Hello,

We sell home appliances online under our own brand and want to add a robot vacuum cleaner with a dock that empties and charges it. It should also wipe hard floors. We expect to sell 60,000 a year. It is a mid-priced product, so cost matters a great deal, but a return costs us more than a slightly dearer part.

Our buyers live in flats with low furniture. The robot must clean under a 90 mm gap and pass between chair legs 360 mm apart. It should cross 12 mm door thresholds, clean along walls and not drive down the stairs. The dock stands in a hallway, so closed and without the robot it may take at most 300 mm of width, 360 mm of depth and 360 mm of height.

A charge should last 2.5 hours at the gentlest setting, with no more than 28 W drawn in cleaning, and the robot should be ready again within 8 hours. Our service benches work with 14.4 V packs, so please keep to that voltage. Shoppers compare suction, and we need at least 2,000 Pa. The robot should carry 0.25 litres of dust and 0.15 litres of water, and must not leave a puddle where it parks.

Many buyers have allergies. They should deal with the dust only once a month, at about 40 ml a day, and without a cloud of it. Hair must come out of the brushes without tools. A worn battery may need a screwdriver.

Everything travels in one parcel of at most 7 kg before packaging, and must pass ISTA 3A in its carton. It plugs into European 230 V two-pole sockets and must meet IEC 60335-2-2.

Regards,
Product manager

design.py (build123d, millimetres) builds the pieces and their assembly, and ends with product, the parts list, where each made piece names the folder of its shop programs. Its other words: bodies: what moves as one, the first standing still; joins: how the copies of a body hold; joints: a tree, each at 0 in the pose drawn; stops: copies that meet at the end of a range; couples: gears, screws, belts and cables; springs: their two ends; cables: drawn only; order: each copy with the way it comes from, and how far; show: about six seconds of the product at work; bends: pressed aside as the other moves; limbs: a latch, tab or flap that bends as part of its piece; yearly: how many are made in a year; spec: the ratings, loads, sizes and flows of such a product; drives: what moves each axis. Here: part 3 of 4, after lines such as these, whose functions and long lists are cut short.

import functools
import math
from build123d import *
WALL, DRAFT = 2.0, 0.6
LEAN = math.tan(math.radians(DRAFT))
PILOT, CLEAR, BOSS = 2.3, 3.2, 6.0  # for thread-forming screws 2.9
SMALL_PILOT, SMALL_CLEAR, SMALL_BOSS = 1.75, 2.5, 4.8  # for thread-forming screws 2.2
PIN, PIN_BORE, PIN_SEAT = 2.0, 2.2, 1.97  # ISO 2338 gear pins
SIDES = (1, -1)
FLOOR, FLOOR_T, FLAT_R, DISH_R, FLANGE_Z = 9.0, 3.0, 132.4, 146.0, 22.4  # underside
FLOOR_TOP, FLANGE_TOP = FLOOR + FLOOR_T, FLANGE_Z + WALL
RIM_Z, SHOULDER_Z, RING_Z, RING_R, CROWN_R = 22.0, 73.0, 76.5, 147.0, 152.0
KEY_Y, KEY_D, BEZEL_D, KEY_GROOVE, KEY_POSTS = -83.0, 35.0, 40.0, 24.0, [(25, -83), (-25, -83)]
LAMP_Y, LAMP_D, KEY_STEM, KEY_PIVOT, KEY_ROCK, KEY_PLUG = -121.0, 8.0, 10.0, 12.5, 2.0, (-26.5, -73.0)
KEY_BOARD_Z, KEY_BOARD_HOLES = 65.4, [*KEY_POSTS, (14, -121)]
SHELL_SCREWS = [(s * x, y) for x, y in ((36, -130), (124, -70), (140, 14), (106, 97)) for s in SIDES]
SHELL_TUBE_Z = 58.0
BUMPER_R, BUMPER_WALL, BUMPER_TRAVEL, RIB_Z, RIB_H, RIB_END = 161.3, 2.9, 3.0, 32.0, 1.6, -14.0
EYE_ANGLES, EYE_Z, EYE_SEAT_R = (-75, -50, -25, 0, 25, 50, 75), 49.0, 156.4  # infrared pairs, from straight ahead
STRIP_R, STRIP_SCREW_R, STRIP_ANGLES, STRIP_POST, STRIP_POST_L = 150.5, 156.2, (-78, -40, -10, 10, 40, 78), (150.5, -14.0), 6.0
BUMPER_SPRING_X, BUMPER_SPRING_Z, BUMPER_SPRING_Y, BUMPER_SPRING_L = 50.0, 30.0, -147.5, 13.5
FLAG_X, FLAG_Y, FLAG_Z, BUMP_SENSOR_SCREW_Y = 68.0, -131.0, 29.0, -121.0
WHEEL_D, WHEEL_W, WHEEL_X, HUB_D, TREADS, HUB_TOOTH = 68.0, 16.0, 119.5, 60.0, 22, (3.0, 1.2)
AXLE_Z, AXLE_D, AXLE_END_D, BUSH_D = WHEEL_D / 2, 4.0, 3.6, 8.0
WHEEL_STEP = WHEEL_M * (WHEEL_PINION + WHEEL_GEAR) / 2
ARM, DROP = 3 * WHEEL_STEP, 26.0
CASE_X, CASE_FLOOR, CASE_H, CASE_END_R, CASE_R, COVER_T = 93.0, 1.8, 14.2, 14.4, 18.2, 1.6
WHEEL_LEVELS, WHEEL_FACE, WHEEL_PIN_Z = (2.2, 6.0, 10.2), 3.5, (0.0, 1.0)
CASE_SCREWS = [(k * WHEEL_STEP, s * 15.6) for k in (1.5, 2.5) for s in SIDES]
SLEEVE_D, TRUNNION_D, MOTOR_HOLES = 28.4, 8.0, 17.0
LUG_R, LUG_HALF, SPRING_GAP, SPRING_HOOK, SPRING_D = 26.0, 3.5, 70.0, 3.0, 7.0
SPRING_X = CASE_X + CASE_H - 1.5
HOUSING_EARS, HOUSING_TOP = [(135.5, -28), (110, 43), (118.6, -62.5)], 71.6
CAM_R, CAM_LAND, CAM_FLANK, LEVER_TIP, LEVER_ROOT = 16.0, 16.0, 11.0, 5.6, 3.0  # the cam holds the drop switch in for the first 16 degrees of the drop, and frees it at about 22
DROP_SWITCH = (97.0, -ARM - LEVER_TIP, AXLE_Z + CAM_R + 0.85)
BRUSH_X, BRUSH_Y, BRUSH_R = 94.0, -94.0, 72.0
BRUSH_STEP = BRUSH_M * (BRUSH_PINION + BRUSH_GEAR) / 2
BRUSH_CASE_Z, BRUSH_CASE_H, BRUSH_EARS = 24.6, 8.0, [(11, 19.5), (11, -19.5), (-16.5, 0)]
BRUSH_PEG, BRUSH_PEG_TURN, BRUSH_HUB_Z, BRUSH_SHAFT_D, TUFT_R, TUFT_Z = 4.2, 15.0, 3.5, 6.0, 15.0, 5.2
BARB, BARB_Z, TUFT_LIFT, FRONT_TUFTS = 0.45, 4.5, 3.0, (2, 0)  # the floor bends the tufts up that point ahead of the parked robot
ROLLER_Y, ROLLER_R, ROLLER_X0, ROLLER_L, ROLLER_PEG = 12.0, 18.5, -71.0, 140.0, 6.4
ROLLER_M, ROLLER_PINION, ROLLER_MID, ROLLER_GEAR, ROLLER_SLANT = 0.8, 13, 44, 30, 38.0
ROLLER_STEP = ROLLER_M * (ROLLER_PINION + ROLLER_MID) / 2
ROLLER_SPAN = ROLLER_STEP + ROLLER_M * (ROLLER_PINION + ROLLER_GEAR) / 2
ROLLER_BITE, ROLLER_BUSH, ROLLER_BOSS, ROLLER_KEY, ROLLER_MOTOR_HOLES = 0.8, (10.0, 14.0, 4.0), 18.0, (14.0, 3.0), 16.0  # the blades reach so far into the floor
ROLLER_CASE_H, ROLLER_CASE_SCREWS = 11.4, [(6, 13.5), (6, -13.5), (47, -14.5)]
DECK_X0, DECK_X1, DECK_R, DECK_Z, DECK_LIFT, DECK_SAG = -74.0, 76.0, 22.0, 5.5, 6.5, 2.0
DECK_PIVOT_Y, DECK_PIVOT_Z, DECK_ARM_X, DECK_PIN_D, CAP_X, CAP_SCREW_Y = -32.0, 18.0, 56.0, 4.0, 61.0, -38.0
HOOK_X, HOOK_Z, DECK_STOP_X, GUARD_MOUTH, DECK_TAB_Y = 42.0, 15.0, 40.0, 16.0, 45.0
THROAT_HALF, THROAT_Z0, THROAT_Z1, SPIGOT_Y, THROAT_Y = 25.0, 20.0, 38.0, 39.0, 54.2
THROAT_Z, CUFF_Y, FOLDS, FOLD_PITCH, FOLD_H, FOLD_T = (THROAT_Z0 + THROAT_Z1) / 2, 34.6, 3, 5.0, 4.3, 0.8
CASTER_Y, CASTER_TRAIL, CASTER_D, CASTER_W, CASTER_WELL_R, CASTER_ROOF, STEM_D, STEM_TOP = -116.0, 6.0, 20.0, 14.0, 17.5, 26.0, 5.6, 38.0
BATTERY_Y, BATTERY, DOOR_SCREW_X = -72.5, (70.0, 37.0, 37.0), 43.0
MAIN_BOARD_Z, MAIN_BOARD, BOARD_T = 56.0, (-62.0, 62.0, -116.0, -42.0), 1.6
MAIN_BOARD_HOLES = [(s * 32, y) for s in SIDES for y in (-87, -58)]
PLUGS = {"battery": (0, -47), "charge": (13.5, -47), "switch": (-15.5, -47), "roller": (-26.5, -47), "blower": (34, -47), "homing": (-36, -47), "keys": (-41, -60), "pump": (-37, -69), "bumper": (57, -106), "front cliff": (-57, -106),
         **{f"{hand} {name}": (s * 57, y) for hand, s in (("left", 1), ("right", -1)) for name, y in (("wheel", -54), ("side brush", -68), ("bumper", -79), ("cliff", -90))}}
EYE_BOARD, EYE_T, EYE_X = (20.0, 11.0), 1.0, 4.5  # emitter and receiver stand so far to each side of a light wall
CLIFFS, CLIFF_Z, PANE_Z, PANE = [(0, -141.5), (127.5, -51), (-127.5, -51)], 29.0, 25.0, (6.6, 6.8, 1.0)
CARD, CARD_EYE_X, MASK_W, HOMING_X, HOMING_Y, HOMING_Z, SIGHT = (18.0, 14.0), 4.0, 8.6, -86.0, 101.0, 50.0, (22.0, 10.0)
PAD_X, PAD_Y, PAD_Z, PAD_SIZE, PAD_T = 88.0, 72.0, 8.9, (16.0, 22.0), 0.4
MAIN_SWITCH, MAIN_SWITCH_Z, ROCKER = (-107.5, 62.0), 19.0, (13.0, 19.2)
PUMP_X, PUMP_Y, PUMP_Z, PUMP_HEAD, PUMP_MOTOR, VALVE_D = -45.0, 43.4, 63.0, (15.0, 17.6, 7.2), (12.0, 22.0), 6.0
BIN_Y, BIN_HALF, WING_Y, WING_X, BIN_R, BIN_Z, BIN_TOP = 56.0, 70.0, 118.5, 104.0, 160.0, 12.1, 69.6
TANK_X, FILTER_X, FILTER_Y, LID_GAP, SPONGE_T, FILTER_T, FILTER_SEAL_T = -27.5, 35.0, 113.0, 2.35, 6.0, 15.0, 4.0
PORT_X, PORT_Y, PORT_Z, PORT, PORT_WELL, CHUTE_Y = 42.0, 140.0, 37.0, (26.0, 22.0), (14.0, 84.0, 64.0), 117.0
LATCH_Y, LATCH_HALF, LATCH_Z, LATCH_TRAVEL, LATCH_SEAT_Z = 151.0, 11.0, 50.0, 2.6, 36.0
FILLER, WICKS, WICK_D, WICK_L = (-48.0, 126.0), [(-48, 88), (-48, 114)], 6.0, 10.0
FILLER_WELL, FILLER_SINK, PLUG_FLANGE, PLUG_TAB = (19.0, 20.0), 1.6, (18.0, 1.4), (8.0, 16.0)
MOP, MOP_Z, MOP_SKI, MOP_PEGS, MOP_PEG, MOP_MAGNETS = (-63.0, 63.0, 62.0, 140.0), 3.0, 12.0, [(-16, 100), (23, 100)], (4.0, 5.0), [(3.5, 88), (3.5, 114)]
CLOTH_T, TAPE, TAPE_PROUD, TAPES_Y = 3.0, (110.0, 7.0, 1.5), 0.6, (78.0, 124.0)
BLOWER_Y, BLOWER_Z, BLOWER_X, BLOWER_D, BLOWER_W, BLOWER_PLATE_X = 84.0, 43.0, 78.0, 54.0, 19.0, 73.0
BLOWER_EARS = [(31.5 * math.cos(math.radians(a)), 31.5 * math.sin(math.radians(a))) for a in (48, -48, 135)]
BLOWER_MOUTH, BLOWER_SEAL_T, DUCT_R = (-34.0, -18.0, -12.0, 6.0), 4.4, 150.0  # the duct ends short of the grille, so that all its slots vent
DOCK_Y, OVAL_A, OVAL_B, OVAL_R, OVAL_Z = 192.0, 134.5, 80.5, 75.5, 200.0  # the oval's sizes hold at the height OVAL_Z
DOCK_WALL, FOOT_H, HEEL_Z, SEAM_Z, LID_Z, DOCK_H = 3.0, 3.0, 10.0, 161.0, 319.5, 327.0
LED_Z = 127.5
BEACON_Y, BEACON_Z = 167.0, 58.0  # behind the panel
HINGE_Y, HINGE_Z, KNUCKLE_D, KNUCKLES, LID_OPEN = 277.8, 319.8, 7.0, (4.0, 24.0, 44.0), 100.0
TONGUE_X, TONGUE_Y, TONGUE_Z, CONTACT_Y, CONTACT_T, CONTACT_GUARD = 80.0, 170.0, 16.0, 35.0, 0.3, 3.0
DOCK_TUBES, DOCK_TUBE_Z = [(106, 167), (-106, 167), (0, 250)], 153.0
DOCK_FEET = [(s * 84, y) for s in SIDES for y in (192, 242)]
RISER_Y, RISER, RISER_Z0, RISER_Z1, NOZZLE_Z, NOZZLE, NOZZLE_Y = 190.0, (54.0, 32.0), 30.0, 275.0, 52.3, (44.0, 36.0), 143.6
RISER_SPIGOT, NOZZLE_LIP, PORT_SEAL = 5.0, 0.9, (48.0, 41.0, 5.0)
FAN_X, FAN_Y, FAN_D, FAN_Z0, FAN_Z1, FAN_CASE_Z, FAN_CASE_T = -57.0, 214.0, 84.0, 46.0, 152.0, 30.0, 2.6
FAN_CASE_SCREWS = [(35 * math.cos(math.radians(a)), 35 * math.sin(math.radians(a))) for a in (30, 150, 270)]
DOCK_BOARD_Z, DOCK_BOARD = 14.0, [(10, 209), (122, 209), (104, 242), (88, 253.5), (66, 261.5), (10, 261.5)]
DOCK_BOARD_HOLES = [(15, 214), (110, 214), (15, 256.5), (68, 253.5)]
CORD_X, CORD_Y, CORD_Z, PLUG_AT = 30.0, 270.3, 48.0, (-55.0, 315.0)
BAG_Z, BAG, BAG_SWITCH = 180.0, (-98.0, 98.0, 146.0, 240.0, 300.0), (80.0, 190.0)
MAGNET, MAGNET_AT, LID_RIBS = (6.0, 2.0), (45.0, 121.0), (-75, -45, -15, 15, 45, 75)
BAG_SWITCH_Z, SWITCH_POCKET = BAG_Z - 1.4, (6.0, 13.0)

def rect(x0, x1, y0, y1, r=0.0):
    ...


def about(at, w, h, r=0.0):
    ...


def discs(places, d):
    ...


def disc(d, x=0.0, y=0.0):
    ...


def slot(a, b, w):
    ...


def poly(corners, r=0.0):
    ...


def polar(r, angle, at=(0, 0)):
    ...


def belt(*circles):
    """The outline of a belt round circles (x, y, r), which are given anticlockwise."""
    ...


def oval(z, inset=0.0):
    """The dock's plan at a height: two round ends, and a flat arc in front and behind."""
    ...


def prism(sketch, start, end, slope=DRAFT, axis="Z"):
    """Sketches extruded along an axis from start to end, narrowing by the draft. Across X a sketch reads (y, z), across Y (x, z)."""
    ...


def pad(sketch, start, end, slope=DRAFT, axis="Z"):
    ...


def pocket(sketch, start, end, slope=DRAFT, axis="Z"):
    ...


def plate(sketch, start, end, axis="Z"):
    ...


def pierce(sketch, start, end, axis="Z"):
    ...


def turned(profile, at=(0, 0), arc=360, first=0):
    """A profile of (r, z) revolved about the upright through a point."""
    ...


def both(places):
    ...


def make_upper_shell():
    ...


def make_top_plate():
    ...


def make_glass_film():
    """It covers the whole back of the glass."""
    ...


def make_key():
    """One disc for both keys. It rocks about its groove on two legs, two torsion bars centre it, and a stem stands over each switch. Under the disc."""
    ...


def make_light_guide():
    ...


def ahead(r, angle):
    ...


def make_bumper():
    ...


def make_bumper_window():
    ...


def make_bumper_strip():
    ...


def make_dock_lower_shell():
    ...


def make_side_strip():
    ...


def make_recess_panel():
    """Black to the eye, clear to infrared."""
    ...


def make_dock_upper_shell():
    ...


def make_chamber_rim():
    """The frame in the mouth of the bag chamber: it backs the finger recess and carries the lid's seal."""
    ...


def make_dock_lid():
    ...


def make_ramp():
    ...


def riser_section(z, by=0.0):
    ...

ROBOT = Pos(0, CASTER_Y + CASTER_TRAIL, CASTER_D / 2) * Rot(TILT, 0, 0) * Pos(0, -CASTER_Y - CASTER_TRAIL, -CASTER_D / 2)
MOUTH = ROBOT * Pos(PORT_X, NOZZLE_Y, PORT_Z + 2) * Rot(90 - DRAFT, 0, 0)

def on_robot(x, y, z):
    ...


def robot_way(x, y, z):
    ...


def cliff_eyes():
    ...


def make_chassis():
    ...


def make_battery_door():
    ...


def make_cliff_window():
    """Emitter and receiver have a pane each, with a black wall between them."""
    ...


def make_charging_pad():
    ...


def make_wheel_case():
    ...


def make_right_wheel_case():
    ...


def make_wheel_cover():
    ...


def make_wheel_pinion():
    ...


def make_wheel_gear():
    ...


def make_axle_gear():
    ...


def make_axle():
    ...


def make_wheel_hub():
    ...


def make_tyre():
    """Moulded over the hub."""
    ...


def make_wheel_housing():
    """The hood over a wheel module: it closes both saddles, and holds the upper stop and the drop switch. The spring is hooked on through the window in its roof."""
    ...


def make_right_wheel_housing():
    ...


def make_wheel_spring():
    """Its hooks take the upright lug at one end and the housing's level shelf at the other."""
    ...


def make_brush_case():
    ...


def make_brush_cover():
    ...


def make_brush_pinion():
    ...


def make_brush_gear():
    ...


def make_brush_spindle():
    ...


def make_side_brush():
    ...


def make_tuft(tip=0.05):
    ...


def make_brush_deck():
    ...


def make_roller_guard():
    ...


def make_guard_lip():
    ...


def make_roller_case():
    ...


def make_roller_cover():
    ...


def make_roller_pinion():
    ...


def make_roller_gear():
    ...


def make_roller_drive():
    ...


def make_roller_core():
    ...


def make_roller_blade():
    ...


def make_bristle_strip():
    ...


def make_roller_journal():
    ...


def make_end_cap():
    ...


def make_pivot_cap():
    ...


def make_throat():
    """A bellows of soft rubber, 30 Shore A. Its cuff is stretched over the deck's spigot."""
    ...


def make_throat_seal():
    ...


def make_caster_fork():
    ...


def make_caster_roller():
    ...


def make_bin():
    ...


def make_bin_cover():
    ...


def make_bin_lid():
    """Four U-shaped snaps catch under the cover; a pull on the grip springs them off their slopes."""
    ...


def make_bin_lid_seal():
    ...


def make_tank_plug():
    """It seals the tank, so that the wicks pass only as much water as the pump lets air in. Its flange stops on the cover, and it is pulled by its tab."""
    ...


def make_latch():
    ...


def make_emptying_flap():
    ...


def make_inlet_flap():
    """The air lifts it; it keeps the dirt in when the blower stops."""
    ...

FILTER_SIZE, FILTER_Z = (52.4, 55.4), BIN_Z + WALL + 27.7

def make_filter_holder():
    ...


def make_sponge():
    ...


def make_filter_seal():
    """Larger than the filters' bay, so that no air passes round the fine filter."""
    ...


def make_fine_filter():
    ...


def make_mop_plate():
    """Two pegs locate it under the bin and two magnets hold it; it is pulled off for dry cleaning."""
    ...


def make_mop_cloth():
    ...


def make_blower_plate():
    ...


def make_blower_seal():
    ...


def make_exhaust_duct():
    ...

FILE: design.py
# ================================================================ dock: air path and contacts
def nozzle_section(by=0.0):
    return about((PORT_X, NOZZLE_Z), NOZZLE[0] + 2 * by, NOZZLE[1] + 2 * by, 4 + by)


def make_riser():
    """It ends high in the bag, so that the dirt doesn't fall back into it."""
    with BuildPart() as riser:
        pad(riser_section(RISER_Z0), RISER_Z0, RISER_Z1)
        pocket(riser_section(RISER_Z0, -WALL), RISER_Z0, RISER_Z1)
        pierce(nozzle_section(0.1 - NOZZLE_LIP), RISER_Y - 20, RISER_Y - 12, "Y")
    return riser.part


def before_mouth():
    return MOUTH * prism(about((0, 0), 80, 80), 0, 20, 0)


def make_nozzle():
    end = RISER_Y - RISER[1] / 2 + (NOZZLE_Z - NOZZLE[1] / 2 - RISER_Z0) * LEAN
    with BuildPart() as nozzle:
        pad(nozzle_section(), end, PORT_Y - 2, DRAFT, "Y")
        pad(nozzle_section(-NOZZLE_LIP), end, end + WALL, DRAFT, "Y")  # enters the riser's wall
        pocket(nozzle_section(-WALL), end + WALL, PORT_Y - 2, DRAFT, "Y")
        add(before_mouth(), mode=Mode.SUBTRACT)
    return nozzle.part


def make_port_seal():
    """Its opening is 4 wider than the flap on each side."""
    w, h, t = PORT_SEAL
    with BuildPart() as seal:
        plate(about((0, 0), w, h, 6) - about((0, 0), w - 2 * t, h - 2 * t, 1), 0, t)
    return seal.part


def make_fan_case():
    """The cup that carries the dock's blower: its air leaves through the silencer and the holes in the floor."""
    top, r = SEAM_Z - 8, FAN_D / 2 + 1.6
    with BuildPart() as case:
        pad(disc(2 * (r + FAN_CASE_T)), top, FAN_CASE_Z)
        pocket(disc(2 * r), top, FAN_CASE_Z + WALL)
        pad(disc(40) - disc(36), FAN_CASE_Z + WALL, FAN_Z0 + 2)
        pierce(discs(FAN_CASE_SCREWS, CLEAR) + discs([polar(32, a + b) for a in (90, 210, 330) for b in (-32, 0, 32)], 14), FAN_CASE_Z, FAN_CASE_Z + WALL)
    return case.part


def make_fan_cup():
    z0 = FAN_CASE_Z + WALL
    with BuildPart() as cup:
        add(turned([(13.5, z0), (17.9, z0), (18.1, FAN_Z0 + 8), (13, FAN_Z0 + 8), (13, FAN_Z0), (7, FAN_Z0), (7, FAN_Z0 - 4), (13, FAN_Z0 - 4)]))
    return cup.part


def make_fan_collar():
    r = FAN_D / 2
    with BuildPart() as collar:
        add(turned([(r - 0.3, FAN_Z1 - 8), (r + 1.6, FAN_Z1 - 8), (r + 1.6, FAN_Z1 + 3), (r - 9.2, FAN_Z1 + 3), (r - 9.6, SEAM_Z + 1), (r - 12, SEAM_Z + 1), (r - 12, FAN_Z1), (r - 0.3, FAN_Z1)]))
    return collar.part


def make_silencer():
    with BuildPart() as foam:
        plate(disc(FAN_D + 2.6) - disc(39) - about(polar(32, 330), 5.6, 5.6, 2), 0, 10)
    return foam.part


def make_inlet_filter():
    with BuildPart() as foam:
        plate(disc(FAN_D + 2), 0, 8)
    return foam.part


def make_riser_seal():
    with BuildPart() as seal:
        plate(riser_section(SEAM_Z, 3.2) - riser_section(SEAM_Z, -0.9), SEAM_Z + DOCK_WALL, SEAM_Z + DOCK_WALL + 4)
    return seal.part


def make_lid_seal():
    with BuildPart() as seal:
        plate(oval(LID_Z, 14) - oval(LID_Z, 22), LID_Z, LID_Z + 4)
    return seal.part


CONTACT_W, CONTACT_BEND, CONTACT_FOOT, CONTACT_RISE, CONTACT_TAIL, SOLDER_HOLE = 11.0, 3.0, 5.0, 15.0, 5.0, (3.6, -3.2, 1.2)


def contact_leg():
    """The length of the contact's straight leg that brings its crest up to the robot's pad."""
    rise, middle = math.radians(CONTACT_RISE), CONTACT_BEND + CONTACT_T / 2
    return (PAD_Z - CONTACT_T - 2 * middle * (1 - math.cos(rise))) / math.sin(rise)


def make_dock_contact():
    middle = CONTACT_BEND + CONTACT_T / 2
    with BuildPart() as contact:
        with BuildLine(Plane.YZ) as path:
            run = Line((-CONTACT_FOOT, CONTACT_T / 2), (CONTACT_FOOT, CONTACT_T / 2))
            for turn, length in ((CONTACT_RISE, contact_leg()), (-2 * CONTACT_RISE, CONTACT_TAIL)):
                run = JernArc(run @ 1, run % 1, middle, turn)
                run = Line(run @ 1, run @ 1 + (run % 1) * length)
        with BuildSketch(Plane.XZ.offset(CONTACT_FOOT)):
            with Locations((0, CONTACT_T / 2)):
                Rectangle(CONTACT_W, CONTACT_T)
        sweep(path=path.wire())
        pierce(disc(SMALL_CLEAR) + disc(SOLDER_HOLE[2], *SOLDER_HOLE[:2]), 0, 1)
    return contact.part


# ================================================================ circuit boards
def board(outline, holes, thickness=BOARD_T):
    with BuildPart() as laminate:
        plate(outline - holes if holes else outline, 0, thickness)
    return laminate.part


KEY_BOARD = (-30.0, 30.0, -127.0, -67.0)


def make_main_board():
    return board(rect(*MAIN_BOARD, 3), discs(MAIN_BOARD_HOLES, 2.7))


def make_key_board():
    return board(rect(*KEY_BOARD, 3), discs(KEY_BOARD_HOLES, 2.7))


def make_infrared_board():
    return board(about((0, 0), *EYE_BOARD, 1), None, EYE_T)


def make_card():
    """The bare board of the beacon, and of the homing receivers."""
    return board(about((0, 0), *CARD, 1), None, EYE_T)


def make_dock_board():
    return board(poly(DOCK_BOARD, 3), discs(DOCK_BOARD_HOLES, 3.2))


# ================================================================ bought parts
def pan_screw(d, length, head_d, head_h, point):
    with BuildPart() as screw:
        add(turned([(0, -length), (0.1 * d if point else 0.38 * d, -length), (d / 2, (0.8 if point else 0.12) * d - length), (d / 2, 0), (head_d / 2, 0), (head_d / 2, head_h / 2), (0.32 * head_d, head_h), (0, head_h)]))
        pierce(about((0, 0), 0.5 * head_d, 0.13 * head_d) + about((0, 0), 0.13 * head_d, 0.5 * head_d), head_h, head_h / 2)
    return screw.part


def make_screw():
    return pan_screw(2.9, 9.5, 5.5, 2.4, True)


def make_small_screw():
    return pan_screw(2.2, 6.5, 4.2, 1.8, True)


def make_motor_screw():
    return pan_screw(3, 4, 5.6, 2.4, False)


def make_roller_motor_screw():
    return pan_screw(2.5, 4, 5, 2.1, False)


def make_brush_motor_screw():
    return pan_screw(2, 4, 4, 1.6, False)


def sleeve(outer_d, inner_d, length):
    with BuildPart() as part:
        plate(disc(outer_d) - disc(inner_d) if inner_d else disc(outer_d), 0, length)
    return part.part


def dowel(d, length):
    with BuildPart() as pin:
        plate(disc(d), 0, length)
        chamfer(pin.edges().filter_by(GeomType.CIRCLE), 0.1 * d)
    return pin.part


def motor_can(d, length, boss_d, shaft_d, screw_d, apart=MOTOR_HOLES, encoder=False):
    """A brushed motor behind z = 0, with its two solder tags."""
    with BuildPart() as can:
        plate(disc(d), -length, 0)
        fillet(can.edges().sort_by(Axis.Z)[-1], 0.8)
        plate(disc(boss_d), 0, 1.5)
        plate([about((s * (d / 2 - 3), 0), 0.6, 2.4) for s in SIDES], -length - 2, -length)
        if encoder:
            plate(disc(d - 1), -length - 1.8, -length - 0.8)
            plate(about((0, d / 2 - 3), 4, 1.6), -length - 5, -length - 1.8)
        pierce(disc(shaft_d + 0.1), -length - 6, 2)
        pierce(disc(0.6 * d), -length + 3, -4)
        pierce(discs([(0, s * apart / 2) for s in SIDES], screw_d), -3, 0)
    return can.part


def motor_rotor(d, length, shaft_d, reach, encoder=False):
    with BuildPart() as rotor:
        plate(disc(shaft_d), -length - 5 * encoder, reach)
        plate(disc(0.6 * d - 0.6), -length + 3.1, -4.1)
        if encoder:
            plate(disc(14), -length - 5, -length - 2.6)
    return rotor.part


WHEEL_MOTOR, BRUSH_MOTOR, ROLLER_MOTOR = (24.4, 30.8), (24.4, 18.3), (27.7, 38.0)


def make_blower_case():
    y0, y1, z0, z1 = BLOWER_MOUTH
    scroll = belt((0, 0, BLOWER_D / 2), (y0 + 2, z1 - 2, 3.2), (y0 + 2, z0 + 2, 3.2))
    with BuildPart() as case:
        plate(scroll, 0, BLOWER_W)
        plate([slot(p, (p[0] * 0.7, p[1] * 0.7), 8.4) for p in BLOWER_EARS], 0, WALL)
        pierce(discs(BLOWER_EARS, 8), WALL, BLOWER_W)
        plate(disc(28), BLOWER_W, BLOWER_W + 4)
        plate(rect(y0 + 0.05, y1 - 0.05, z0 + 0.05, z1 - 0.05, 2), BLOWER_W, BLOWER_W + 4)
        pierce(disc(BLOWER_D - 3) + rect(y0 + 1.3, -10, z0 + 1.3, z1 - 1.3), 1.4, BLOWER_W - 1.4)
        pierce(rect(y0 + 1.3, y1 - 1.3, z0 + 1.3, z1 - 1.3), 2, BLOWER_W + 4)
        pierce(disc(26) + discs(BLOWER_EARS, 5), 0, WALL)
        pierce(disc(3.1), 2, BLOWER_W + 2.5)
    return case.part


def impeller(d, z0, z1, eye):
    plate(disc(d), z1 - 1, z1)
    plate([Rot(0, 0, 40 * k) * slot((eye / 2, 0), polar(d / 2 - 0.8, 35), 0.9) for k in range(9)], z0, z1 - 1)


def make_blower_rotor():
    with BuildPart() as rotor:
        impeller(48, 3, BLOWER_W - 1.7, 22)
        plate(disc(3), BLOWER_W - 2, BLOWER_W + 2.4)
    return rotor.part


def make_grommet():
    with BuildPart() as grommet:
        add(turned([(1.9, -1), (3.5, -1), (3.5, 0), (2.5, 0), (2.5, WALL), (3.5, WALL), (3.5, WALL + 1), (1.9, WALL + 1)]))
    return grommet.part


def make_fan_motor():
    r, fan = FAN_D / 2, FAN_Z1 - 30
    with BuildPart() as motor:
        add(turned([(4.05, FAN_Z0 + 2), (0, FAN_Z0 + 2), (0, FAN_Z0), (13, FAN_Z0), (13, FAN_Z0 + 12), (31, FAN_Z0 + 18), (31, fan - 4), (r, fan), (r, FAN_Z1), (16, FAN_Z1), (16, FAN_Z1 - 1.5), (r - 1.5, FAN_Z1 - 1.5),
                    (r - 1.5, fan + 2), (19.5, fan + 2), (19.5, FAN_Z0 + 22), (4.05, FAN_Z0 + 22)]))
        pierce([Rot(0, 0, 90 * k) * rect(-8, 8, 15, 33) for k in range(4)], FAN_Z0 + 24, FAN_Z0 + 40)
    return motor.part


def make_fan_rotor():
    with BuildPart() as rotor:
        impeller(FAN_D - 8, 0, 12, 30)
        mirror(about=Plane.XY.offset((FAN_Z1 - 3) / 2), mode=Mode.REPLACE)
        plate(disc(8), FAN_Z0 + 2.1, FAN_Z1 - 14)
        plate(disc(37), FAN_Z0 + 22.2, FAN_Z1 - 36)
    return rotor.part


def make_battery():
    w, d, h = BATTERY
    with BuildPart() as pack:
        plate(about((0, h / 2), d, h, 9.2), -w / 2, w / 2, "X")  # four 18650 cells in a sleeve
    return pack.part


def make_microswitch():
    with BuildPart() as switch:
        plate(about((0, 0), 5.8, 12.8), 0, 6.5)
        plate([about((0, y), 0.9, 0.5) for y in (-5.08, 0, 5.08)], 6.5, 10)
        pierce(rect(-1.6, 1.6, -LEVER_TIP, 0.4 - LEVER_TIP), 0, LEVER_ROOT)
    return switch.part


def make_switch_lever():
    """Drawn a few tenths into the bag or the cam that presses it; free, its tip stands 1 further out."""
    with BuildPart() as lever:
        plate(poly([(-LEVER_TIP, LEVER_ROOT), (-LEVER_TIP, -0.6), (LEVER_TIP, -1.6), (LEVER_TIP, -1.3), (0.4 - LEVER_TIP, -0.3), (0.4 - LEVER_TIP, LEVER_ROOT)]), -1.6, 1.6, "X")
    return lever.part


def make_bump_sensor():
    y = FLAG_Y + BUMPER_TRAVEL / 2 - BUMP_SENSOR_SCREW_Y  # the flag cuts the beam at half of its travel
    with BuildPart() as sensor:
        plate(about((0, y), 12, 5), 0, 10)
        plate(slot((0, 0), (0, y + 0.5), 5.6), 0, 1.6)
        pierce(about((0, y), 3.2, 6), 3, 10)
        pierce(disc(SMALL_CLEAR), 0, 2)
    return sensor.part


def make_main_switch():
    w, h = ROCKER[0] - 0.2, ROCKER[1] / 2 - 0.1
    with BuildPart() as switch:
        plate(about((0, 0), 15, 21, 1), -2, 0)
        plate(about((0, 0), w, 2 * h), 0, WALL - 0.4)
        plate(about((0, 0), w, 2 * h - 3.4), 0, 12)
        plate([poly([(s * (h + y), z) for y, z in ((-1.8, 12), (-0.9, 12), (0.6, WALL + 0.05), (0, WALL + 0.05), (-1.35, 11), (-1.8, 11))]) for s in SIDES], -3.5, 3.5, "X")  # sprung wings
        plate(poly([(-7.5, -2), (7.5, -2), (7.5, -5.2), (0, -3), (-7.5, -2.6)]), -5, 5, "X")
        plate([about((0, y), 4.8, 0.8) for y in (-7, 0)], 12, 19)
    return switch.part


def make_air_pump():
    """Its nozzle points along z."""
    w, h, length = PUMP_HEAD
    with BuildPart() as pump:
        plate(about((0, 0), w, h, 2), 0, length)
        plate(disc(PUMP_MOTOR[0]), -PUMP_MOTOR[1], 0)
        plate([about((s * 4, 0), 0.4, 1.6) for s in SIDES], -PUMP_MOTOR[1] - 2, -PUMP_MOTOR[1])
        add(turned([(0.7, length), (1.5, length), (1.5, BIN_Y + 0.7 - PUMP_Y), (1, BIN_Y + 1.5 - PUMP_Y), (0.7, BIN_Y + 1.5 - PUMP_Y)]))
    return pump.part


def make_tank_valve():
    """A grommet that grips the pump's nozzle, with a beak that lets air in and no water out."""
    r = VALVE_D / 2 + 0.1
    with BuildPart() as valve:
        add(turned([(2.2, -1.5), (4.5, -1.5), (4.5, 0), (r, 0), (r, WALL), (r + 0.8, WALL), (r - 0.4, WALL + 1.2), (0.5, WALL + 6), (0, WALL + 6), (0, WALL + 4.6), (1.4, WALL), (1.4, -0.6)]))
    return valve.part


def make_hook_tape():
    with BuildPart() as tape:
        plate(about((0, 0), *TAPE[:2]), 0, TAPE[2])
    return tape.part


def make_bag():
    x0, x1, y0, y1, top = BAG
    with BuildPart() as bag:
        outer = prism(rect(x0, x1, y0, y1, 42), BAG_Z + WALL, top, 0)
        add(outer.fillet(14, outer.faces().sort_by(Axis.Z)[-1].edges()))
        inner = prism(rect(x0 + 0.6, x1 - 0.6, y0 + 0.6, y1 - 0.6, 41.4), BAG_Z + WALL + 0.6, top - 0.6, 0)
        add(inner.fillet(13.4, inner.faces().sort_by(Axis.Z)[-1].edges()), mode=Mode.SUBTRACT)
        plate(about((PORT_X + 6, RISER_Y), 88, 60, 8), BAG_Z, BAG_Z + WALL + 1)  # collar
        pierce(riser_section(BAG_Z, 0.25), BAG_Z, BAG_Z + 4)
        plate(rect(-25, 25, top - 0.3, top + 12, 4) - rect(-19, 19, top + 3, top + 8, 2), DOCK_Y - 0.6, DOCK_Y + 0.6, "Y")  # pull handle
    return bag.part


def make_bag_seal():
    """The rubber in the bag's collar: it grips the riser, or the air would lift the bag off. The riser bends its two lips up, and they shut the bag as it is pulled off."""
    width, depth, _ = riser_section(BAG_Z).bounding_box().size
    seat = BAG_Z + WALL + 1
    with BuildPart() as seal:
        plate(riser_section(BAG_Z, 7) - riser_section(BAG_Z, -0.8), seat, seat + WALL)
        plate([about((PORT_X, RISER_Y + s * (depth + WALL) / 2), width, WALL) for s in SIDES], seat, seat + depth / 2)
    return seal.part


def make_lamp():
    with BuildPart() as lamp:
        plate(disc(3), 1, 5.15)
        fillet(lamp.edges().sort_by(Axis.Z)[-1], 1.4)
        plate(disc(3.8), 0, 1)
        plate([about((s * 1.25, 0), 0.5, 0.5) for s in SIDES], -4, 0)
    return lamp.part


def make_strain_relief():
    with BuildPart() as bush:
        add(turned([(0, 0), (4.95, 0), (4.95, -4), (5.4, -4), (4.6, -7), (0, -7)]) & prism(about((0, 0), 8.9, 12), -7, 0, 0))
        plate(disc(12.5), 0, 3)
        pierce(disc(5.4), -7, 3)
    return bush.part


def make_mains_plug():
    with BuildPart() as plug:
        plate(poly([(-17.6, 7), (-11, 14), (11, 14), (17.6, 7), (11, 0), (-11, 0)], 1.5), 0, 20, "Y")  # CEE 7/17 contour
        pad(disc(13, 0, 7), 0, -24, 7, "Y")
        plate(discs([(s * 9.5, 7) for s in SIDES], 4.8), 20, 39, "Y")
    return plug.part


def make_foot():
    with BuildPart() as foot:
        pad(disc(12), 0, -FOOT_H, 17)
    return foot.part


# ================================================================ places
def facing(at, z_dir, x_dir=(0, 1, 0)):
    return Plane(at, x_dir=x_dir, z_dir=z_dir).location


FLIP = Rot(180, 0, 0)
ROLLER_MOTOR_AT = polar(ROLLER_SPAN, 180 - ROLLER_SLANT, (ROLLER_Y, ROLLER_R))
WHEELS = [ROBOT * facing((s * CASE_X, -ARM, AXLE_Z), (s, 0, 0)) for s in SIDES]
BRUSHES = [ROBOT * Pos(s * (BRUSH_X - 2 * BRUSH_STEP), BRUSH_Y, BRUSH_CASE_Z) * Rot(0, 0, 90 - 90 * s) for s in SIDES]
BRUSH_HUBS = [ROBOT * Pos(s * BRUSH_X, BRUSH_Y) * Rot(0, 0, BRUSH_PEG_TURN + 135 * (1 - s)) for s in SIDES]
ROLLER_DRIVE = ROBOT * facing((DECK_X0, *ROLLER_MOTOR_AT), (-1, 0, 0), (0, *polar(1, -ROLLER_SLANT)))
ROLLER = ROLLER_DRIVE * Pos(ROLLER_SPAN, 0, DECK_X0 - ROLLER_X0) * FLIP
CASTER = ROBOT * Pos(0, CASTER_Y)
BLOWER = ROBOT * facing((BLOWER_X, BLOWER_Y, BLOWER_Z), (1, 0, 0))
BLOWER_PLATE = BLOWER * Pos(0, 0, BLOWER_PLATE_X - BLOWER_X)
FILTERS = ROBOT * facing((FILTER_X + 1.9, BLOWER_Y + 1.5, FILTER_Z), (1, 0, 0))
FAN = Pos(FAN_X, FAN_Y)
MOTOR_SCREWS, ROLLER_MOTOR_SCREWS = ([Pos(0, s * apart / 2) for s in SIDES] for apart in (MOTOR_HOLES, ROLLER_MOTOR_HOLES))
SPRING_Y, SPRING_Z = LUG_HALF - ARM - SPRING_HOOK, AXLE_Z + LUG_R
INLET_FLAP_Y = BIN_Y + WALL + 0.35
TO_REAR, TO_FRONT = ((0, 1, 0), (-1, 0, 0)), ((0, -1, 0), (1, 0, 0))

if __name__ == "__main__":
    screw, small_screw, motor_screw, brush_motor_screw = make_screw(), make_small_screw(), make_motor_screw(), make_brush_motor_screw()
    gear_pin, short_pin, hinge_pin, bush = dowel(PIN, 14), dowel(PIN, 12), dowel(3, 40), sleeve(BUSH_D, AXLE_D + 0.03, 4)
    wheel_cover, wheel_pinion, wheel_gear, axle_gear, axle, hub, tyre = make_wheel_cover(), make_wheel_pinion(), make_wheel_gear(), make_axle_gear(), make_axle(), make_wheel_hub(), make_tyre()
    wheel_motor, wheel_rotor = motor_can(*WHEEL_MOTOR, 6.4, 2, 3, encoder=True), motor_rotor(*WHEEL_MOTOR, 2, 6, encoder=True)
    brush_motor, brush_rotor = motor_can(*BRUSH_MOTOR, 6.4, 2, 2), motor_rotor(*BRUSH_MOTOR, 2, 5.2)
    brush_case, brush_cover, brush_pinion, brush_gear, spindle = make_brush_case(), make_brush_cover(), make_brush_pinion(), make_brush_gear(), make_brush_spindle()
    side_brush, tuft, blade, bristles, pivot_cap = make_side_brush(), make_tuft(), make_roller_blade(), make_bristle_strip(), make_pivot_cap()
    eye, cliff_window, charging_pad, switch, bump_sensor = make_infrared_board(), make_cliff_window(), make_charging_pad(), make_microswitch(), make_bump_sensor()
    wheel_spring, bumper_spring, wick = make_wheel_spring(), sleeve(6, 5.2, BUMPER_SPRING_L), sleeve(WICK_D, 0, WICK_L)
    grommet, blower_seal, side_strip, contact, foot = make_grommet(), make_blower_seal(), make_side_strip(), make_dock_contact(), make_foot()
    lever, magnet, bent_tuft, card, tape = make_switch_lever(), dowel(*MAGNET), make_tuft(TUFT_LIFT), make_card(), make_hook_tape()
    roller_motor_screw, blower_washer = make_roller_motor_screw(), sleeve(6, 2.7, 0.5)
    brush_top, case_top = BRUSH_CASE_H + COVER_T, CASE_H + COVER_T
    assembly = Compound(children=[
        Location() * make_dock_lower_shell(),  # Dock lower shell-1
        Location() * make_dock_upper_shell(),  # Dock upper shell-1
        Location() * make_chamber_rim(),  # Chamber rim-1
        Location() * make_lid_seal(),  # Lid seal-1
        Location() * make_dock_lid(),  # Dock lid-1
        Pos(*MAGNET_AT, HINGE_Z) * magnet,  # Lid magnet-1
        Pos(*MAGNET_AT, LID_Z - MAGNET[1]) * magnet,  # Rim magnet-1
        *[facing((s * KNUCKLES[0], HINGE_Y, HINGE_Z), (s, 0, 0)) * hinge_pin for s in SIDES],  # Hinge pin
        *[Pos(0, DOCK_Y) * Rot(0, 0, a) * Pos(0, -DOCK_Y) * side_strip for a in (0, 180)],  # Side strip
        Location() * make_recess_panel(),  # Recess panel-1
        Location() * make_ramp(),  # Ramp-1
        *[Pos(x, y, TONGUE_Z - 3) * FLIP * screw for x, y in both([(TONGUE_X, TONGUE_Y)])],  # Ramp screw
        *[ROBOT * Pos(s * PAD_X, CONTACT_Y) * contact for s in SIDES],  # Dock contact
        *[ROBOT * Pos(s * PAD_X, CONTACT_Y, CONTACT_T) * small_screw for s in SIDES],  # Contact screw
        *[Pos(x, y, FOOT_H) * foot for x, y in DOCK_FEET],  # Foot
        *[Pos(x, y, DOCK_TUBE_Z - DOCK_WALL) * FLIP * screw for x, y in DOCK_TUBES],  # Tower screw
        Location() * make_riser(),  # Riser duct-1
        Location() * make_nozzle(),  # Suction nozzle-1
        MOUTH * make_port_seal(),  # Port seal-1
        FAN * make_fan_case(),  # Dock blower case-1
        *[FAN * Pos(x, y, FAN_CASE_Z + WALL) * screw for x, y in FAN_CASE_SCREWS],  # Dock blower screw
        FAN * Pos(0, 0, FAN_CASE_Z + WALL) * make_silencer(),  # Exhaust filter-1
        FAN * make_fan_cup(),  # Motor cup-1
        FAN * make_fan_motor(),  # Dock blower-1
        FAN * make_fan_rotor(),  # Dock blower rotor-1
        FAN * make_fan_collar(),  # Motor collar-1
        FAN * Pos(0, 0, SEAM_Z + DOCK_WALL) * make_inlet_filter(),  # Inlet filter-1
        Location() * make_bag(),  # Dust bag-1
        Location() * make_bag_seal(),  # Bag seal-1
        Location() * make_riser_seal(),  # Riser seal-1
        Pos(*BAG_SWITCH, BAG_SWITCH_Z) * FLIP * switch,  # Bag switch-1
        Pos(*BAG_SWITCH, BAG_SWITCH_Z) * FLIP * lever,  # Bag switch lever-1
        Pos(0, 0, DOCK_BOARD_Z) * make_dock_board(),  # Dock board-1
        *[Pos(x, y, DOCK_BOARD_Z + BOARD_T) * screw for x, y in DOCK_BOARD_HOLES],  # Dock board screw
        facing((HOMING_X, BEACON_Y + EYE_T, BEACON_Z), *TO_FRONT) * card,  # Beacon board-1
        facing((0, DOCK_Y - OVAL_B + DOCK_WALL + 1.8, LED_Z), *TO_FRONT) * make_lamp(),  # Dock lamp-1
        facing((CORD_X, CORD_Y, CORD_Z), *TO_REAR) * make_strain_relief(),  # Cord bush-1
        Pos(*PLUG_AT) * Rot(0, 0, 90) * make_mains_plug(),  # Mains plug-1
        ROBOT * make_chassis(),  # Chassis-1
        ROBOT * make_upper_shell(),  # Upper shell-1
        *[ROBOT * Pos(x, y, SHELL_TUBE_Z - WALL) * FLIP * screw for x, y in SHELL_SCREWS],  # Shell screw
        ROBOT * make_top_plate(),  # Top plate-1
        ROBOT * make_glass_film(),  # Glass film-1
        ROBOT * Pos(0, KEY_Y) * make_key(),  # Key-1
        ROBOT * Pos(0, LAMP_Y) * make_light_guide(),  # Light guide-1
        ROBOT * Pos(0, 0, KEY_BOARD_Z) * make_key_board(),  # Key board-1
        *[ROBOT * Pos(x, y, KEY_BOARD_Z) * FLIP * small_screw for x, y in KEY_BOARD_HOLES],  # Key board screw
        ROBOT * Pos(0, 0, MAIN_BOARD_Z) * make_main_board(),  # Main board-1
        *[ROBOT * Pos(x, y, MAIN_BOARD_Z + BOARD_T) * small_screw for x, y in MAIN_BOARD_HOLES],  # Main board screw
        ROBOT * Pos(0, BATTERY_Y, FLOOR_TOP) * make_battery(),  # Battery-1
        ROBOT * make_battery_door(),  # Battery door-1
        *[ROBOT * Pos(s * DOOR_SCREW_X, BATTERY_Y, FLOOR) * FLIP * screw for s in SIDES],  # Door screw
        ROBOT * Pos(*MAIN_SWITCH, MAIN_SWITCH_Z) * make_main_switch(),  # Main switch-1
        *[ROBOT * Pos(s * PAD_X, PAD_Y, PAD_Z) * charging_pad for s in SIDES],  # Charging pad
        *[ROBOT * Pos(x, y, PANE_Z) * cliff_window for x, y in cliff_eyes()],  # Drop sensor window
        *[ROBOT * Pos(x, y, CLIFF_Z + EYE_T) * FLIP * eye for x, y in CLIFFS],  # Drop sensor board
        ROBOT * facing((HOMING_X, HOMING_Y - EYE_T, HOMING_Z), *TO_REAR) * card,  # Homing board-1
        ROBOT * facing((PUMP_X, PUMP_Y, PUMP_Z), *TO_REAR) * make_air_pump(),  # Air pump-1
        ROBOT * make_bumper(),  # Bumper-1
        ROBOT * make_bumper_window(),  # Bumper window-1
        *[ROBOT * Rot(0, 0, a) * facing((0, EYE_T - EYE_SEAT_R, EYE_Z), *TO_FRONT) * eye for a in EYE_ANGLES],  # Obstacle board
        ROBOT * make_bumper_strip(),  # Bumper strip-1
        *[ROBOT * Pos(*ahead(STRIP_SCREW_R, a), RIM_Z - WALL) * FLIP * small_screw for a in STRIP_ANGLES],  # Strip screw
        *[ROBOT * facing((s * BUMPER_SPRING_X, BUMPER_SPRING_Y, BUMPER_SPRING_Z), *TO_REAR) * bumper_spring for s in SIDES],  # Bumper spring
        *[ROBOT * Pos(s * FLAG_X, BUMP_SENSOR_SCREW_Y, FLAG_Z) * bump_sensor for s in SIDES],  # Bumper sensor
        *[ROBOT * Pos(s * FLAG_X, BUMP_SENSOR_SCREW_Y, FLAG_Z + 1.6) * small_screw for s in SIDES],  # Sensor screw
        CASTER * make_caster_fork(),  # Caster fork-1
        CASTER * facing((0, CASTER_TRAIL, CASTER_D / 2), (1, 0, 0)) * make_caster_roller(),  # Caster roller-1
        CASTER * facing((-10, CASTER_TRAIL, CASTER_D / 2), (1, 0, 0)) * dowel(PIN, 20),  # Caster axle-1
        CASTER * Pos(0, 0, STEM_TOP) * sleeve(7, 3.2, 0.5),  # Caster washer-1
        CASTER * Pos(0, 0, STEM_TOP + 0.5) * screw,  # Caster screw-1
        WHEELS[0] * make_wheel_case(),  # Left wheel case-1
        WHEELS[1] * make_right_wheel_case(),  # Right wheel case-1
        *[at * wheel_cover for at in WHEELS],  # Wheel case cover
        *[at * Pos(x, y, case_top) * small_screw for at in WHEELS for x, y in CASE_SCREWS],  # Wheel case screw
        *[at * wheel_motor for at in WHEELS],  # Wheel motor
        *[at * wheel_rotor for at in WHEELS],  # Wheel motor rotor
        *[at * hole * Pos(0, 0, CASE_FLOOR) * motor_screw for at in WHEELS for hole in MOTOR_SCREWS],  # Wheel motor screw, locking patch
        *[at * Pos(0, 0, WHEEL_LEVELS[0] - 0.2) * wheel_pinion for at in WHEELS],  # Wheel pinion

        *[at * Pos(k * WHEEL_STEP, 0, WHEEL_PIN_Z[k - 1]) * gear_pin for at in WHEELS for k in (1, 2)],  # Wheel gear pin
        *[at * Pos(k * WHEEL_STEP, 0, WHEEL_LEVELS[k - 1]) * wheel_gear for at in WHEELS for k in (1, 2)],  # Wheel gear
        *[at * Pos(ARM, 0, WHEEL_LEVELS[2]) * axle_gear for at in WHEELS],  # Axle gear
        *[at * Pos(ARM, 0, z) * bush for at in WHEELS for z in (1.6, CASE_H)],  # Axle bush
        *[at * Pos(ARM, 0) * axle for at in WHEELS],  # Axle
        *[at * Pos(ARM, 0, WHEEL_X - CASE_X) * hub for at in WHEELS],  # Wheel hub
        *[at * Pos(ARM, 0, WHEEL_X - CASE_X) * tyre for at in WHEELS],  # Tyre
        *[ROBOT * facing((s * SPRING_X, SPRING_Y, SPRING_Z), *TO_REAR) * wheel_spring for s in SIDES],  # Suspension spring
        ROBOT * make_wheel_housing(),  # Left wheel housing-1
        ROBOT * make_right_wheel_housing(),  # Right wheel housing-1
        *[ROBOT * Pos(x, y, AXLE_Z + WALL) * screw for x, y in both(HOUSING_EARS)],  # Housing screw
        *[ROBOT * Pos(s * DROP_SWITCH[0], *DROP_SWITCH[1:]) * switch for s in SIDES],  # Wheel drop switch
        *[ROBOT * Pos(s * DROP_SWITCH[0], *DROP_SWITCH[1:]) * lever for s in SIDES],  # Wheel drop switch lever
        *[at * brush_case for at in BRUSHES],  # Brush gear case
        *[at * brush_cover for at in BRUSHES],  # Brush gear cover
        *[at * Pos(x, y, brush_top) * screw for at in BRUSHES for x, y in BRUSH_EARS],  # Brush drive screw
        *[at * Pos(0, 0, brush_top) * FLIP * brush_motor for at in BRUSHES],  # Brush motor
        *[at * Pos(0, 0, brush_top) * FLIP * brush_rotor for at in BRUSHES],  # Brush motor rotor
        *[at * hole * Pos(0, 0, BRUSH_CASE_H) * FLIP * brush_motor_screw for at in BRUSHES for hole in MOTOR_SCREWS],  # Brush motor screw, locking patch
        *[at * brush_pinion for at in BRUSHES],  # Brush pinion
        *[at * Pos(BRUSH_STEP, 0, -2) * short_pin for at in BRUSHES],  # Brush gear pin
        *[at * Pos(BRUSH_STEP, 0) * brush_gear for at in BRUSHES],  # Brush gear
        *[at * Pos(2 * BRUSH_STEP, 0) * Rot(0, 0, BRUSH_PEG_TURN) * spindle for at in BRUSHES],  # Brush spindle
        *[at * side_brush for at in BRUSH_HUBS],  # Side brush
        *[at * Rot(0, 0, 120 * k) * tuft for at, front in zip(BRUSH_HUBS, FRONT_TUFTS) for k in range(3) if k != front],  # Bristle tuft
        *[at * Rot(0, 0, 120 * front) * bent_tuft for at, front in zip(BRUSH_HUBS, FRONT_TUFTS)],  # Bent bristle tuft
        ROBOT * make_brush_deck(),  # Brush deck-1
        ROBOT * make_roller_guard(),  # Roller guard-1
        ROBOT * facing((0, ROLLER_Y + GUARD_MOUTH, 0), *TO_FRONT) * make_guard_lip(),  # Guard lip-1
        *[ROBOT * Pos(s * CAP_X, 0, DECK_PIVOT_Z + 2.2) * pivot_cap for s in SIDES],  # Pivot cap
        *[ROBOT * Pos(s * CAP_X, CAP_SCREW_Y, DECK_PIVOT_Z + 2.2 + WALL) * screw for s in SIDES],  # Pivot screw
        ROBOT * make_throat(),  # Throat-1
        ROBOT * facing((0, THROAT_Y, 0), *TO_REAR) * make_throat_seal(),  # Throat seal-1
        ROLLER_DRIVE * make_roller_case(),  # Roller gear case-1
        ROLLER_DRIVE * Pos(ROLLER_SPAN, 0) * sleeve(ROLLER_BUSH[1], ROLLER_BUSH[0] + 0.03, ROLLER_BUSH[2]),  # Roller bush-1
        ROLLER_DRIVE * make_roller_cover(),  # Roller gear cover-1
        *[ROLLER_DRIVE * Pos(x, y, ROLLER_CASE_H + COVER_T) * small_screw for x, y in ROLLER_CASE_SCREWS],  # Roller case screw
        ROLLER_DRIVE * motor_can(*ROLLER_MOTOR, 10, 2.3, 2.5, ROLLER_MOTOR_HOLES),  # Roller motor-1
        ROLLER_DRIVE * motor_rotor(*ROLLER_MOTOR, 2.3, 11),  # Roller motor rotor-1
        *[ROLLER_DRIVE * hole * Pos(0, 0, CASE_FLOOR) * roller_motor_screw for hole in ROLLER_MOTOR_SCREWS],  # Roller motor screw, locking patch
        ROLLER_DRIVE * make_roller_pinion(),  # Roller pinion-1
        ROLLER_DRIVE * Pos(ROLLER_STEP, 0, 0.8) * short_pin,  # Roller gear pin-1
        ROLLER_DRIVE * Pos(ROLLER_STEP, 0) * make_roller_gear(),  # Roller gear-1
        ROLLER_DRIVE * Pos(ROLLER_SPAN, 0) * make_roller_drive(),  # Roller drive gear-1
        ROLLER * make_roller_core(),  # Roller core-1
        *[ROLLER * Rot(0, 0, a) * Rot(90, 0, 0) * blade for a in (0, 180)],  # Roller blade
        *[ROLLER * Rot(0, 0, a) * Rot(90, 0, 0) * bristles for a in (90, 270)],  # Bristle strip
        ROLLER * Pos(0, 0, ROLLER_L) * make_roller_journal(),  # Roller journal-1
        ROBOT * facing((ROLLER_X0 + ROLLER_L, ROLLER_Y, ROLLER_R), (1, 0, 0)) * make_end_cap(),  # Roller end cap-1
        BLOWER_PLATE * make_blower_plate(),  # Blower plate-1
        *[BLOWER_PLATE * Pos(0, 0, z) * blower_seal for z in (WALL, -BLOWER_SEAL_T)],  # Blower seal
        BLOWER * make_blower_case(),  # Blower-1
        BLOWER * make_blower_rotor(),  # Blower rotor-1
        *[BLOWER * Pos(x, y) * grommet for x, y in BLOWER_EARS],  # Blower grommet
        *[BLOWER * Pos(x, y, WALL + 1) * blower_washer for x, y in BLOWER_EARS],  # Blower washer
        *[BLOWER * Pos(x, y, WALL + 1.5) * small_screw for x, y in BLOWER_EARS],  # Blower screw
        ROBOT * make_exhaust_duct(),  # Exhaust duct-1
        ROBOT * make_bin(),  # Bin-1
        ROBOT * make_bin_cover(),  # Bin cover-1
        ROBOT * make_bin_lid(),  # Bin lid-1
        ROBOT * Pos(0, 0, BIN_TOP) * make_bin_lid_seal(),  # Bin lid seal-1
        ROBOT * Pos(*FILLER, BIN_TOP - FILLER_SINK) * make_tank_plug(),  # Tank plug-1
        ROBOT * make_latch(),  # Bin latch-1
        ROBOT * Pos(0, LATCH_Y, LATCH_SEAT_Z) * sleeve(6, 5, LATCH_Z - LATCH_SEAT_Z),  # Latch spring-1
        ROBOT * facing((PORT_X, PORT_Y + 0.1, PORT_Z), *TO_REAR) * make_emptying_flap(),  # Emptying flap-1
        ROBOT * facing((0, INLET_FLAP_Y, THROAT_Z), *TO_REAR) * make_inlet_flap(),  # Inlet flap-1
        ROBOT * facing((PUMP_X, BIN_Y + 0.1, PUMP_Z), *TO_REAR) * make_tank_valve(),  # Tank valve-1
        FILTERS * make_filter_holder(),  # Filter screen-1
        FILTERS * Pos(0, 0, 1.8) * make_sponge(),  # Filter sponge-1
        FILTERS * Pos(0, 0, 1.8 + SPONGE_T) * make_fine_filter(),  # Fine filter-1
        FILTERS * Pos(0, 0, 1.8 + SPONGE_T + FILTER_T) * make_filter_seal(),  # Filter seal-1
        *[ROBOT * Pos(x, y, BIN_Z - 1.5) * wick for x, y in WICKS],  # Wick
        *[ROBOT * Pos(x, y, BIN_Z) * magnet for x, y in MOP_MAGNETS],  # Bin magnet
        ROBOT * make_mop_plate(),  # Mop plate-1
        *[ROBOT * Pos(x, y, BIN_Z - MAGNET[1]) * magnet for x, y in MOP_MAGNETS],  # Mop magnet
        *[ROBOT * Pos(0, y, MOP_Z - TAPE_PROUD) * tape for y in TAPES_Y],  # Hook tape
        ROBOT * Pos(0, 0, MOP_Z - TAPE_PROUD - CLOTH_T) * make_mop_cloth(),  # Mop cloth-1
    ])


# ================================================================ product
BLACK, SATIN, SMOKE, IVORY, GREY = "#232327 plastic", "#38383e plastic", "#4c4c50 plastic", "#ece8dc plastic", "#77777b plastic"
UP, DOWN, AHEAD, BACK = robot_way(0, 0, 1), robot_way(0, 0, -1), robot_way(0, -1, 0), robot_way(0, 1, 0)
X, Y, Z, NX, NY, NZ = [1, 0, 0], [0, 1, 0], [0, 0, 1], [-1, 0, 0], [0, -1, 0], [0, 0, -1]
HANDS = (("left", 1, 1, X, NX), ("right", 2, -1, NX, X))  # name, number of its copies, side, outward, inward


def made(material, finish, folder=None, **more):
    return {"folder": folder, "material": material, "finish": finish, **more}


def unit(name, material, finish, grams, **more):
    return {"bought": name, "material": material, "finish": finish, "grams": grams, **more}


def tapped(d, pitch, apart=MOTOR_HOLES):
    return [{"male": False, "d": d, "pitch": pitch, "from": [0, s * apart / 2, 0], "to": [0, s * apart / 2, -3]} for s in SIDES]


def ones(*names):
    return [f"{name}-1" for name in names]


def some(name, count, batch=1):
    """So many copies of a piece: the first batch of that size, or a later one."""
    return [f"{name}-{(batch - 1) * count + k + 1}" for k in range(count)]


def put(copies, way=None, travel=40):
    copies = [copies] if isinstance(copies, str) else copies
    return {"put": copies, "from": way, "travel": travel} if way else {"put": copies}


def group(name, steps, way, travel):
    return [{"group": name, "steps": steps}, put("@" + name, way, travel)]


def hinge(name, on, at, axis, **more):
    return {"name": name, "type": "hinge", "on": on, "moves": name, "at": [round(v, 3) for v in at], "axis": axis, **more}


def mesh(follows, drive, wheel, pinion, between):
    return {"follows": follows, "drive": drive, "ratio": -wheel / pinion, "between": between}


def cable(d, colour, *stops):
    """A lead through points; a point with a body's name before it is in the robot's frame."""
    points = [(s[0], Vector(on_robot(*s[1:]))) if isinstance(s[0], str) else ("dock", Vector(s)) for s in stops]
    ways = [(points[min(k + 1, len(points) - 1)][1] - points[max(k - 1, 0)][1]).normalized() for k in range(len(points))]
    return {"d": d, "finish": f"{colour} plastic", "through": [[body, [round(v, 2) for v in at], [round(v, 3) for v in way]] for (body, at), way in zip(points, ways)]}


def from_plug(plug, *stops, pin=0):
    """A way through the robot from a plug of the main board, or from its pin so far along x."""
    x, y = PLUGS[plug]
    return [("robot", x + pin, y, MAIN_BOARD_Z + BOARD_T + 4), *(s if isinstance(s[0], str) else ("robot", *s) for s in stops)]


def harness(d, colour, plug, *stops, pin=0):
    return cable(d, colour, *from_plug(plug, *stops, pin=pin))


def twin(pins, stops, *ends, d=1.2, colours=("red", "black")):
    """Two leads side by side, from two pins of a plug to two terminals."""
    moved = lambda stop, x, y: (*stop[:-3], stop[-3] + x, stop[-2] + y, stop[-1])
    return [cable(d, colour, moved(stops[0], *pin), *(moved(stop, s * d / 2, 0) for stop in stops[1:]), *end) for colour, s, pin, end in zip(colours, SIDES, pins, ends)]


WHEEL_MOTOR_NAME = "brushed DC motor 370, 12 V, 5600 rpm, 4.5 mNm, with knurled shaft, magnetic encoder and suppression capacitors"
BRUSH_MOTOR_NAME = "brushed DC motor 310, 12 V, 5500 rpm, 1.3 mNm, with knurled shaft and suppression capacitor"
ROLLER_MOTOR_NAME = "brushed DC motor 385, 12 V, 9500 rpm, 8 mNm, with knurled shaft and suppression capacitors"
BLOWER_NAME = "centrifugal blower with brushless motor 14.4 V 17 W, 25000 rpm, 2600 Pa, with PWM input and speed sensor"
FAN_NAME = "vacuum blower with double-insulated universal motor 230 V 800 W, 30000 rpm, with thermal cut-out and suppression capacitor"
BAG_NAME = "nonwoven dust bag 2 litres with collar, self-closing rubber seal and pull handle"
SWITCH_NAME = "subminiature microswitch with lever, 13 x 6, 3 A"

pieces = {
    **{name: made("ABS", SATIN) for name in ("Ramp", "Upper shell", "Bumper")},
    "Chassis": made("PC-ABS V0", BLACK), "Dock lower shell": made("ABS V0", SATIN), "Dock upper shell": made("ABS V0", SATIN), "Dock lid": made("ABS", "#5a5a66 plastic"), "Dock blower case": made("PA6-GF30 V0", BLACK),
    **{name: made("ABS", BLACK) for name in (
        "Chamber rim", "Riser duct", "Suction nozzle", "Battery door", "Bumper strip", "Left wheel case", "Right wheel case", "Wheel case cover", "Wheel hub", "Left wheel housing", "Right wheel housing",
        "Brush deck", "Roller guard", "Pivot cap", "Roller gear case", "Roller gear cover", "Blower plate", "Exhaust duct", "Mop plate")},
    **{name: made("acetal (POM)", IVORY) for name in ("Wheel gear", "Axle gear", "Brush gear", "Brush spindle", "Roller gear", "Roller drive gear", "Roller journal")},
    **{name: made("PA6", IVORY) for name in ("Wheel pinion", "Brush pinion", "Roller pinion", "Roller end cap")},
    **{name: made("PA6-GF30", BLACK) for name in ("Brush gear case", "Brush gear cover")},
    **{name: made("PC", "#5a4c3c plastic") for name in ("Bin", "Bin cover", "Bin lid")},
    **{name: made("foam", "dark grey foam") for name in ("Lid seal", "Port seal", "Riser seal", "Exhaust filter", "Inlet filter", "Throat seal", "Blower seal", "Bin lid seal", "Filter seal", "Filter sponge")},
    **{name: made("rubber EPDM", "black rubber") for name in ("Motor cup", "Motor collar", "Throat", "Emptying flap", "Inlet flap")},
    **{name: made("FR4", "green", "infrared_board") for name in ("Obstacle board", "Drop sensor board")},
    **{name: made("FR4", "green") for name in ("Main board", "Key board", "Dock board", "Homing board", "Beacon board")},
    **{name: made("spring steel", "steel") for name in ("Suspension spring", "Bumper spring", "Latch spring")},
    "Bumper window": made("PC", SMOKE), "Side strip": made("PC", SMOKE), "Recess panel": made("PC", BLACK), "Key": made("PC", SATIN), "Light guide": made("PC", "#46e040 plastic"),
    "Drop sensor window": made("PC", "clear"), "Bin latch": made("ABS", "#e8661a plastic"), "Filter screen": made("PP", GREY), "Tank plug": made("silicone", "grey rubber"),
    "Caster fork": made("acetal (POM)", BLACK), "Caster roller": made("PA6", GREY), "Side brush": made("PA6", BLACK), "Tyre": made("TPE", "dark grey rubber"),
    "Roller core": made("ABS", "#e8661a plastic"), "Roller blade": made("rubber NBR", "grey rubber"), "Guard lip": made("rubber NBR", "grey rubber"), "Mop cloth": made("felt", "#8fa6b8 felt"),
    "Axle": made("cold-heading steel C10C", "zinc steel"), "Charging pad": made("brass C260", "nickel"), "Dock contact": made("phosphor bronze", "nickel", flexible=True),
    **{name: {"bought": "TAPPING 2.9x9.5"} for name in ("Ramp screw", "Tower screw", "Dock blower screw", "Dock board screw", "Shell screw", "Door screw", "Caster screw", "Housing screw", "Brush drive screw", "Pivot screw")},
    **{name: {"bought": "TAPPING 2.2x6.5"} for name in ("Contact screw", "Key board screw", "Main board screw", "Strip screw", "Sensor screw", "Wheel case screw", "Roller case screw", "Blower screw")},
    "Wheel motor screw, locking patch": {"bought": "ISO7045 M3x4"}, "Roller motor screw, locking patch": {"bought": "ISO7045 M2.5x4"}, "Brush motor screw, locking patch": {"bought": "ISO7045 M2x4"},
    "Hinge pin": unit("grooved pin ISO 8745 3 x 40, grooved at one end", "steel", "zinc steel", 2.2), "Wheel gear pin": {"bought": "ISO2338 2x14"}, "Brush gear pin": {"bought": "ISO2338 2x12"}, "Roller gear pin": {"bought": "ISO2338 2x12"},
    "Caster axle": unit("grooved pin ISO 8745 2 x 20, grooved at one end", "steel", "zinc steel", 0.5), "Caster washer": {"bought": "ISO7089 M3"}, "Blower washer": {"bought": "ISO7089 M2.5"}, "Foot": {"bought": "FOOT 12x3"}, "Dock lamp": {"bought": "LED 3", "finish": "#46e040 plastic"},
    "Axle bush": unit("sintered bronze bush 4 x 8 x 4", "sintered bronze", "bronze", 1), "Roller bush": unit("sintered bronze bush 10 x 14 x 4", "sintered bronze", "bronze", 2),
    "Wheel motor": unit(WHEEL_MOTOR_NAME, "steel", "zinc steel", 40, threads=tapped(3, 0.5)), "Wheel motor rotor": unit(WHEEL_MOTOR_NAME, "steel", "steel", 18),
    "Brush motor": unit(BRUSH_MOTOR_NAME, "steel", "zinc steel", 21, threads=tapped(2, 0.4)), "Brush motor rotor": unit(BRUSH_MOTOR_NAME, "steel", "steel", 8),
    "Roller motor": unit(ROLLER_MOTOR_NAME, "steel", "zinc steel", 50, threads=tapped(2.5, 0.45, ROLLER_MOTOR_HOLES)), "Roller motor rotor": unit(ROLLER_MOTOR_NAME, "steel", "steel", 25),
    "Blower": unit(BLOWER_NAME, "PBT-GF30", BLACK, 85), "Blower rotor": unit(BLOWER_NAME, "PBT-GF30", GREY, 30),
    "Dock blower": unit(FAN_NAME, "steel", "zinc steel", 600), "Dock blower rotor": unit(FAN_NAME, "steel", "steel", 300),
    "Battery": unit("lithium-ion battery pack of four 18650 cells, 14.4 V 3.2 Ah, with protection board, thermistor and socket", "PVC", "#2a5cc0 plastic", 200),
    "Top plate": unit("toughened glass disc 285 x 3, printed black on the back", "glass", "#1c1c21 plastic", 465),
    "Glass film": unit("self-adhesive polycarbonate safety film 0.1, cut to the glass disc", "PC", "clear", 7.5),
    "Bag switch": unit(SWITCH_NAME, "PBT-GF30", BLACK, 0.7), "Wheel drop switch": unit(SWITCH_NAME, "PBT-GF30", BLACK, 0.7),
    **{name: unit(SWITCH_NAME, "spring steel", "steel", 0.1, flexible=True) for name in ("Bag switch lever", "Wheel drop switch lever")},
    "Bumper sensor": unit("slotted photo interrupter with mounting ear, 3 mm gap, 3.3 V", "PC", BLACK, 1),
    "Main switch": unit("snap-in rocker switch 21 x 15, 10 A", "PA6", BLACK, 4), "Blower grommet": unit("rubber grommet for a 5 mm hole, 2 mm panel", "rubber", "black rubber", 0.1),
    "Cord bush": unit("strain relief bushing, hole 10 x 9, for a cord of 5", "PA6", BLACK, 0.6), "Mains plug": unit("two-pin mains plug CEE 7/17, 16 A, moulded on 1.5 m of cord 2 x 0.75 mm2", "PVC", BLACK, 110),
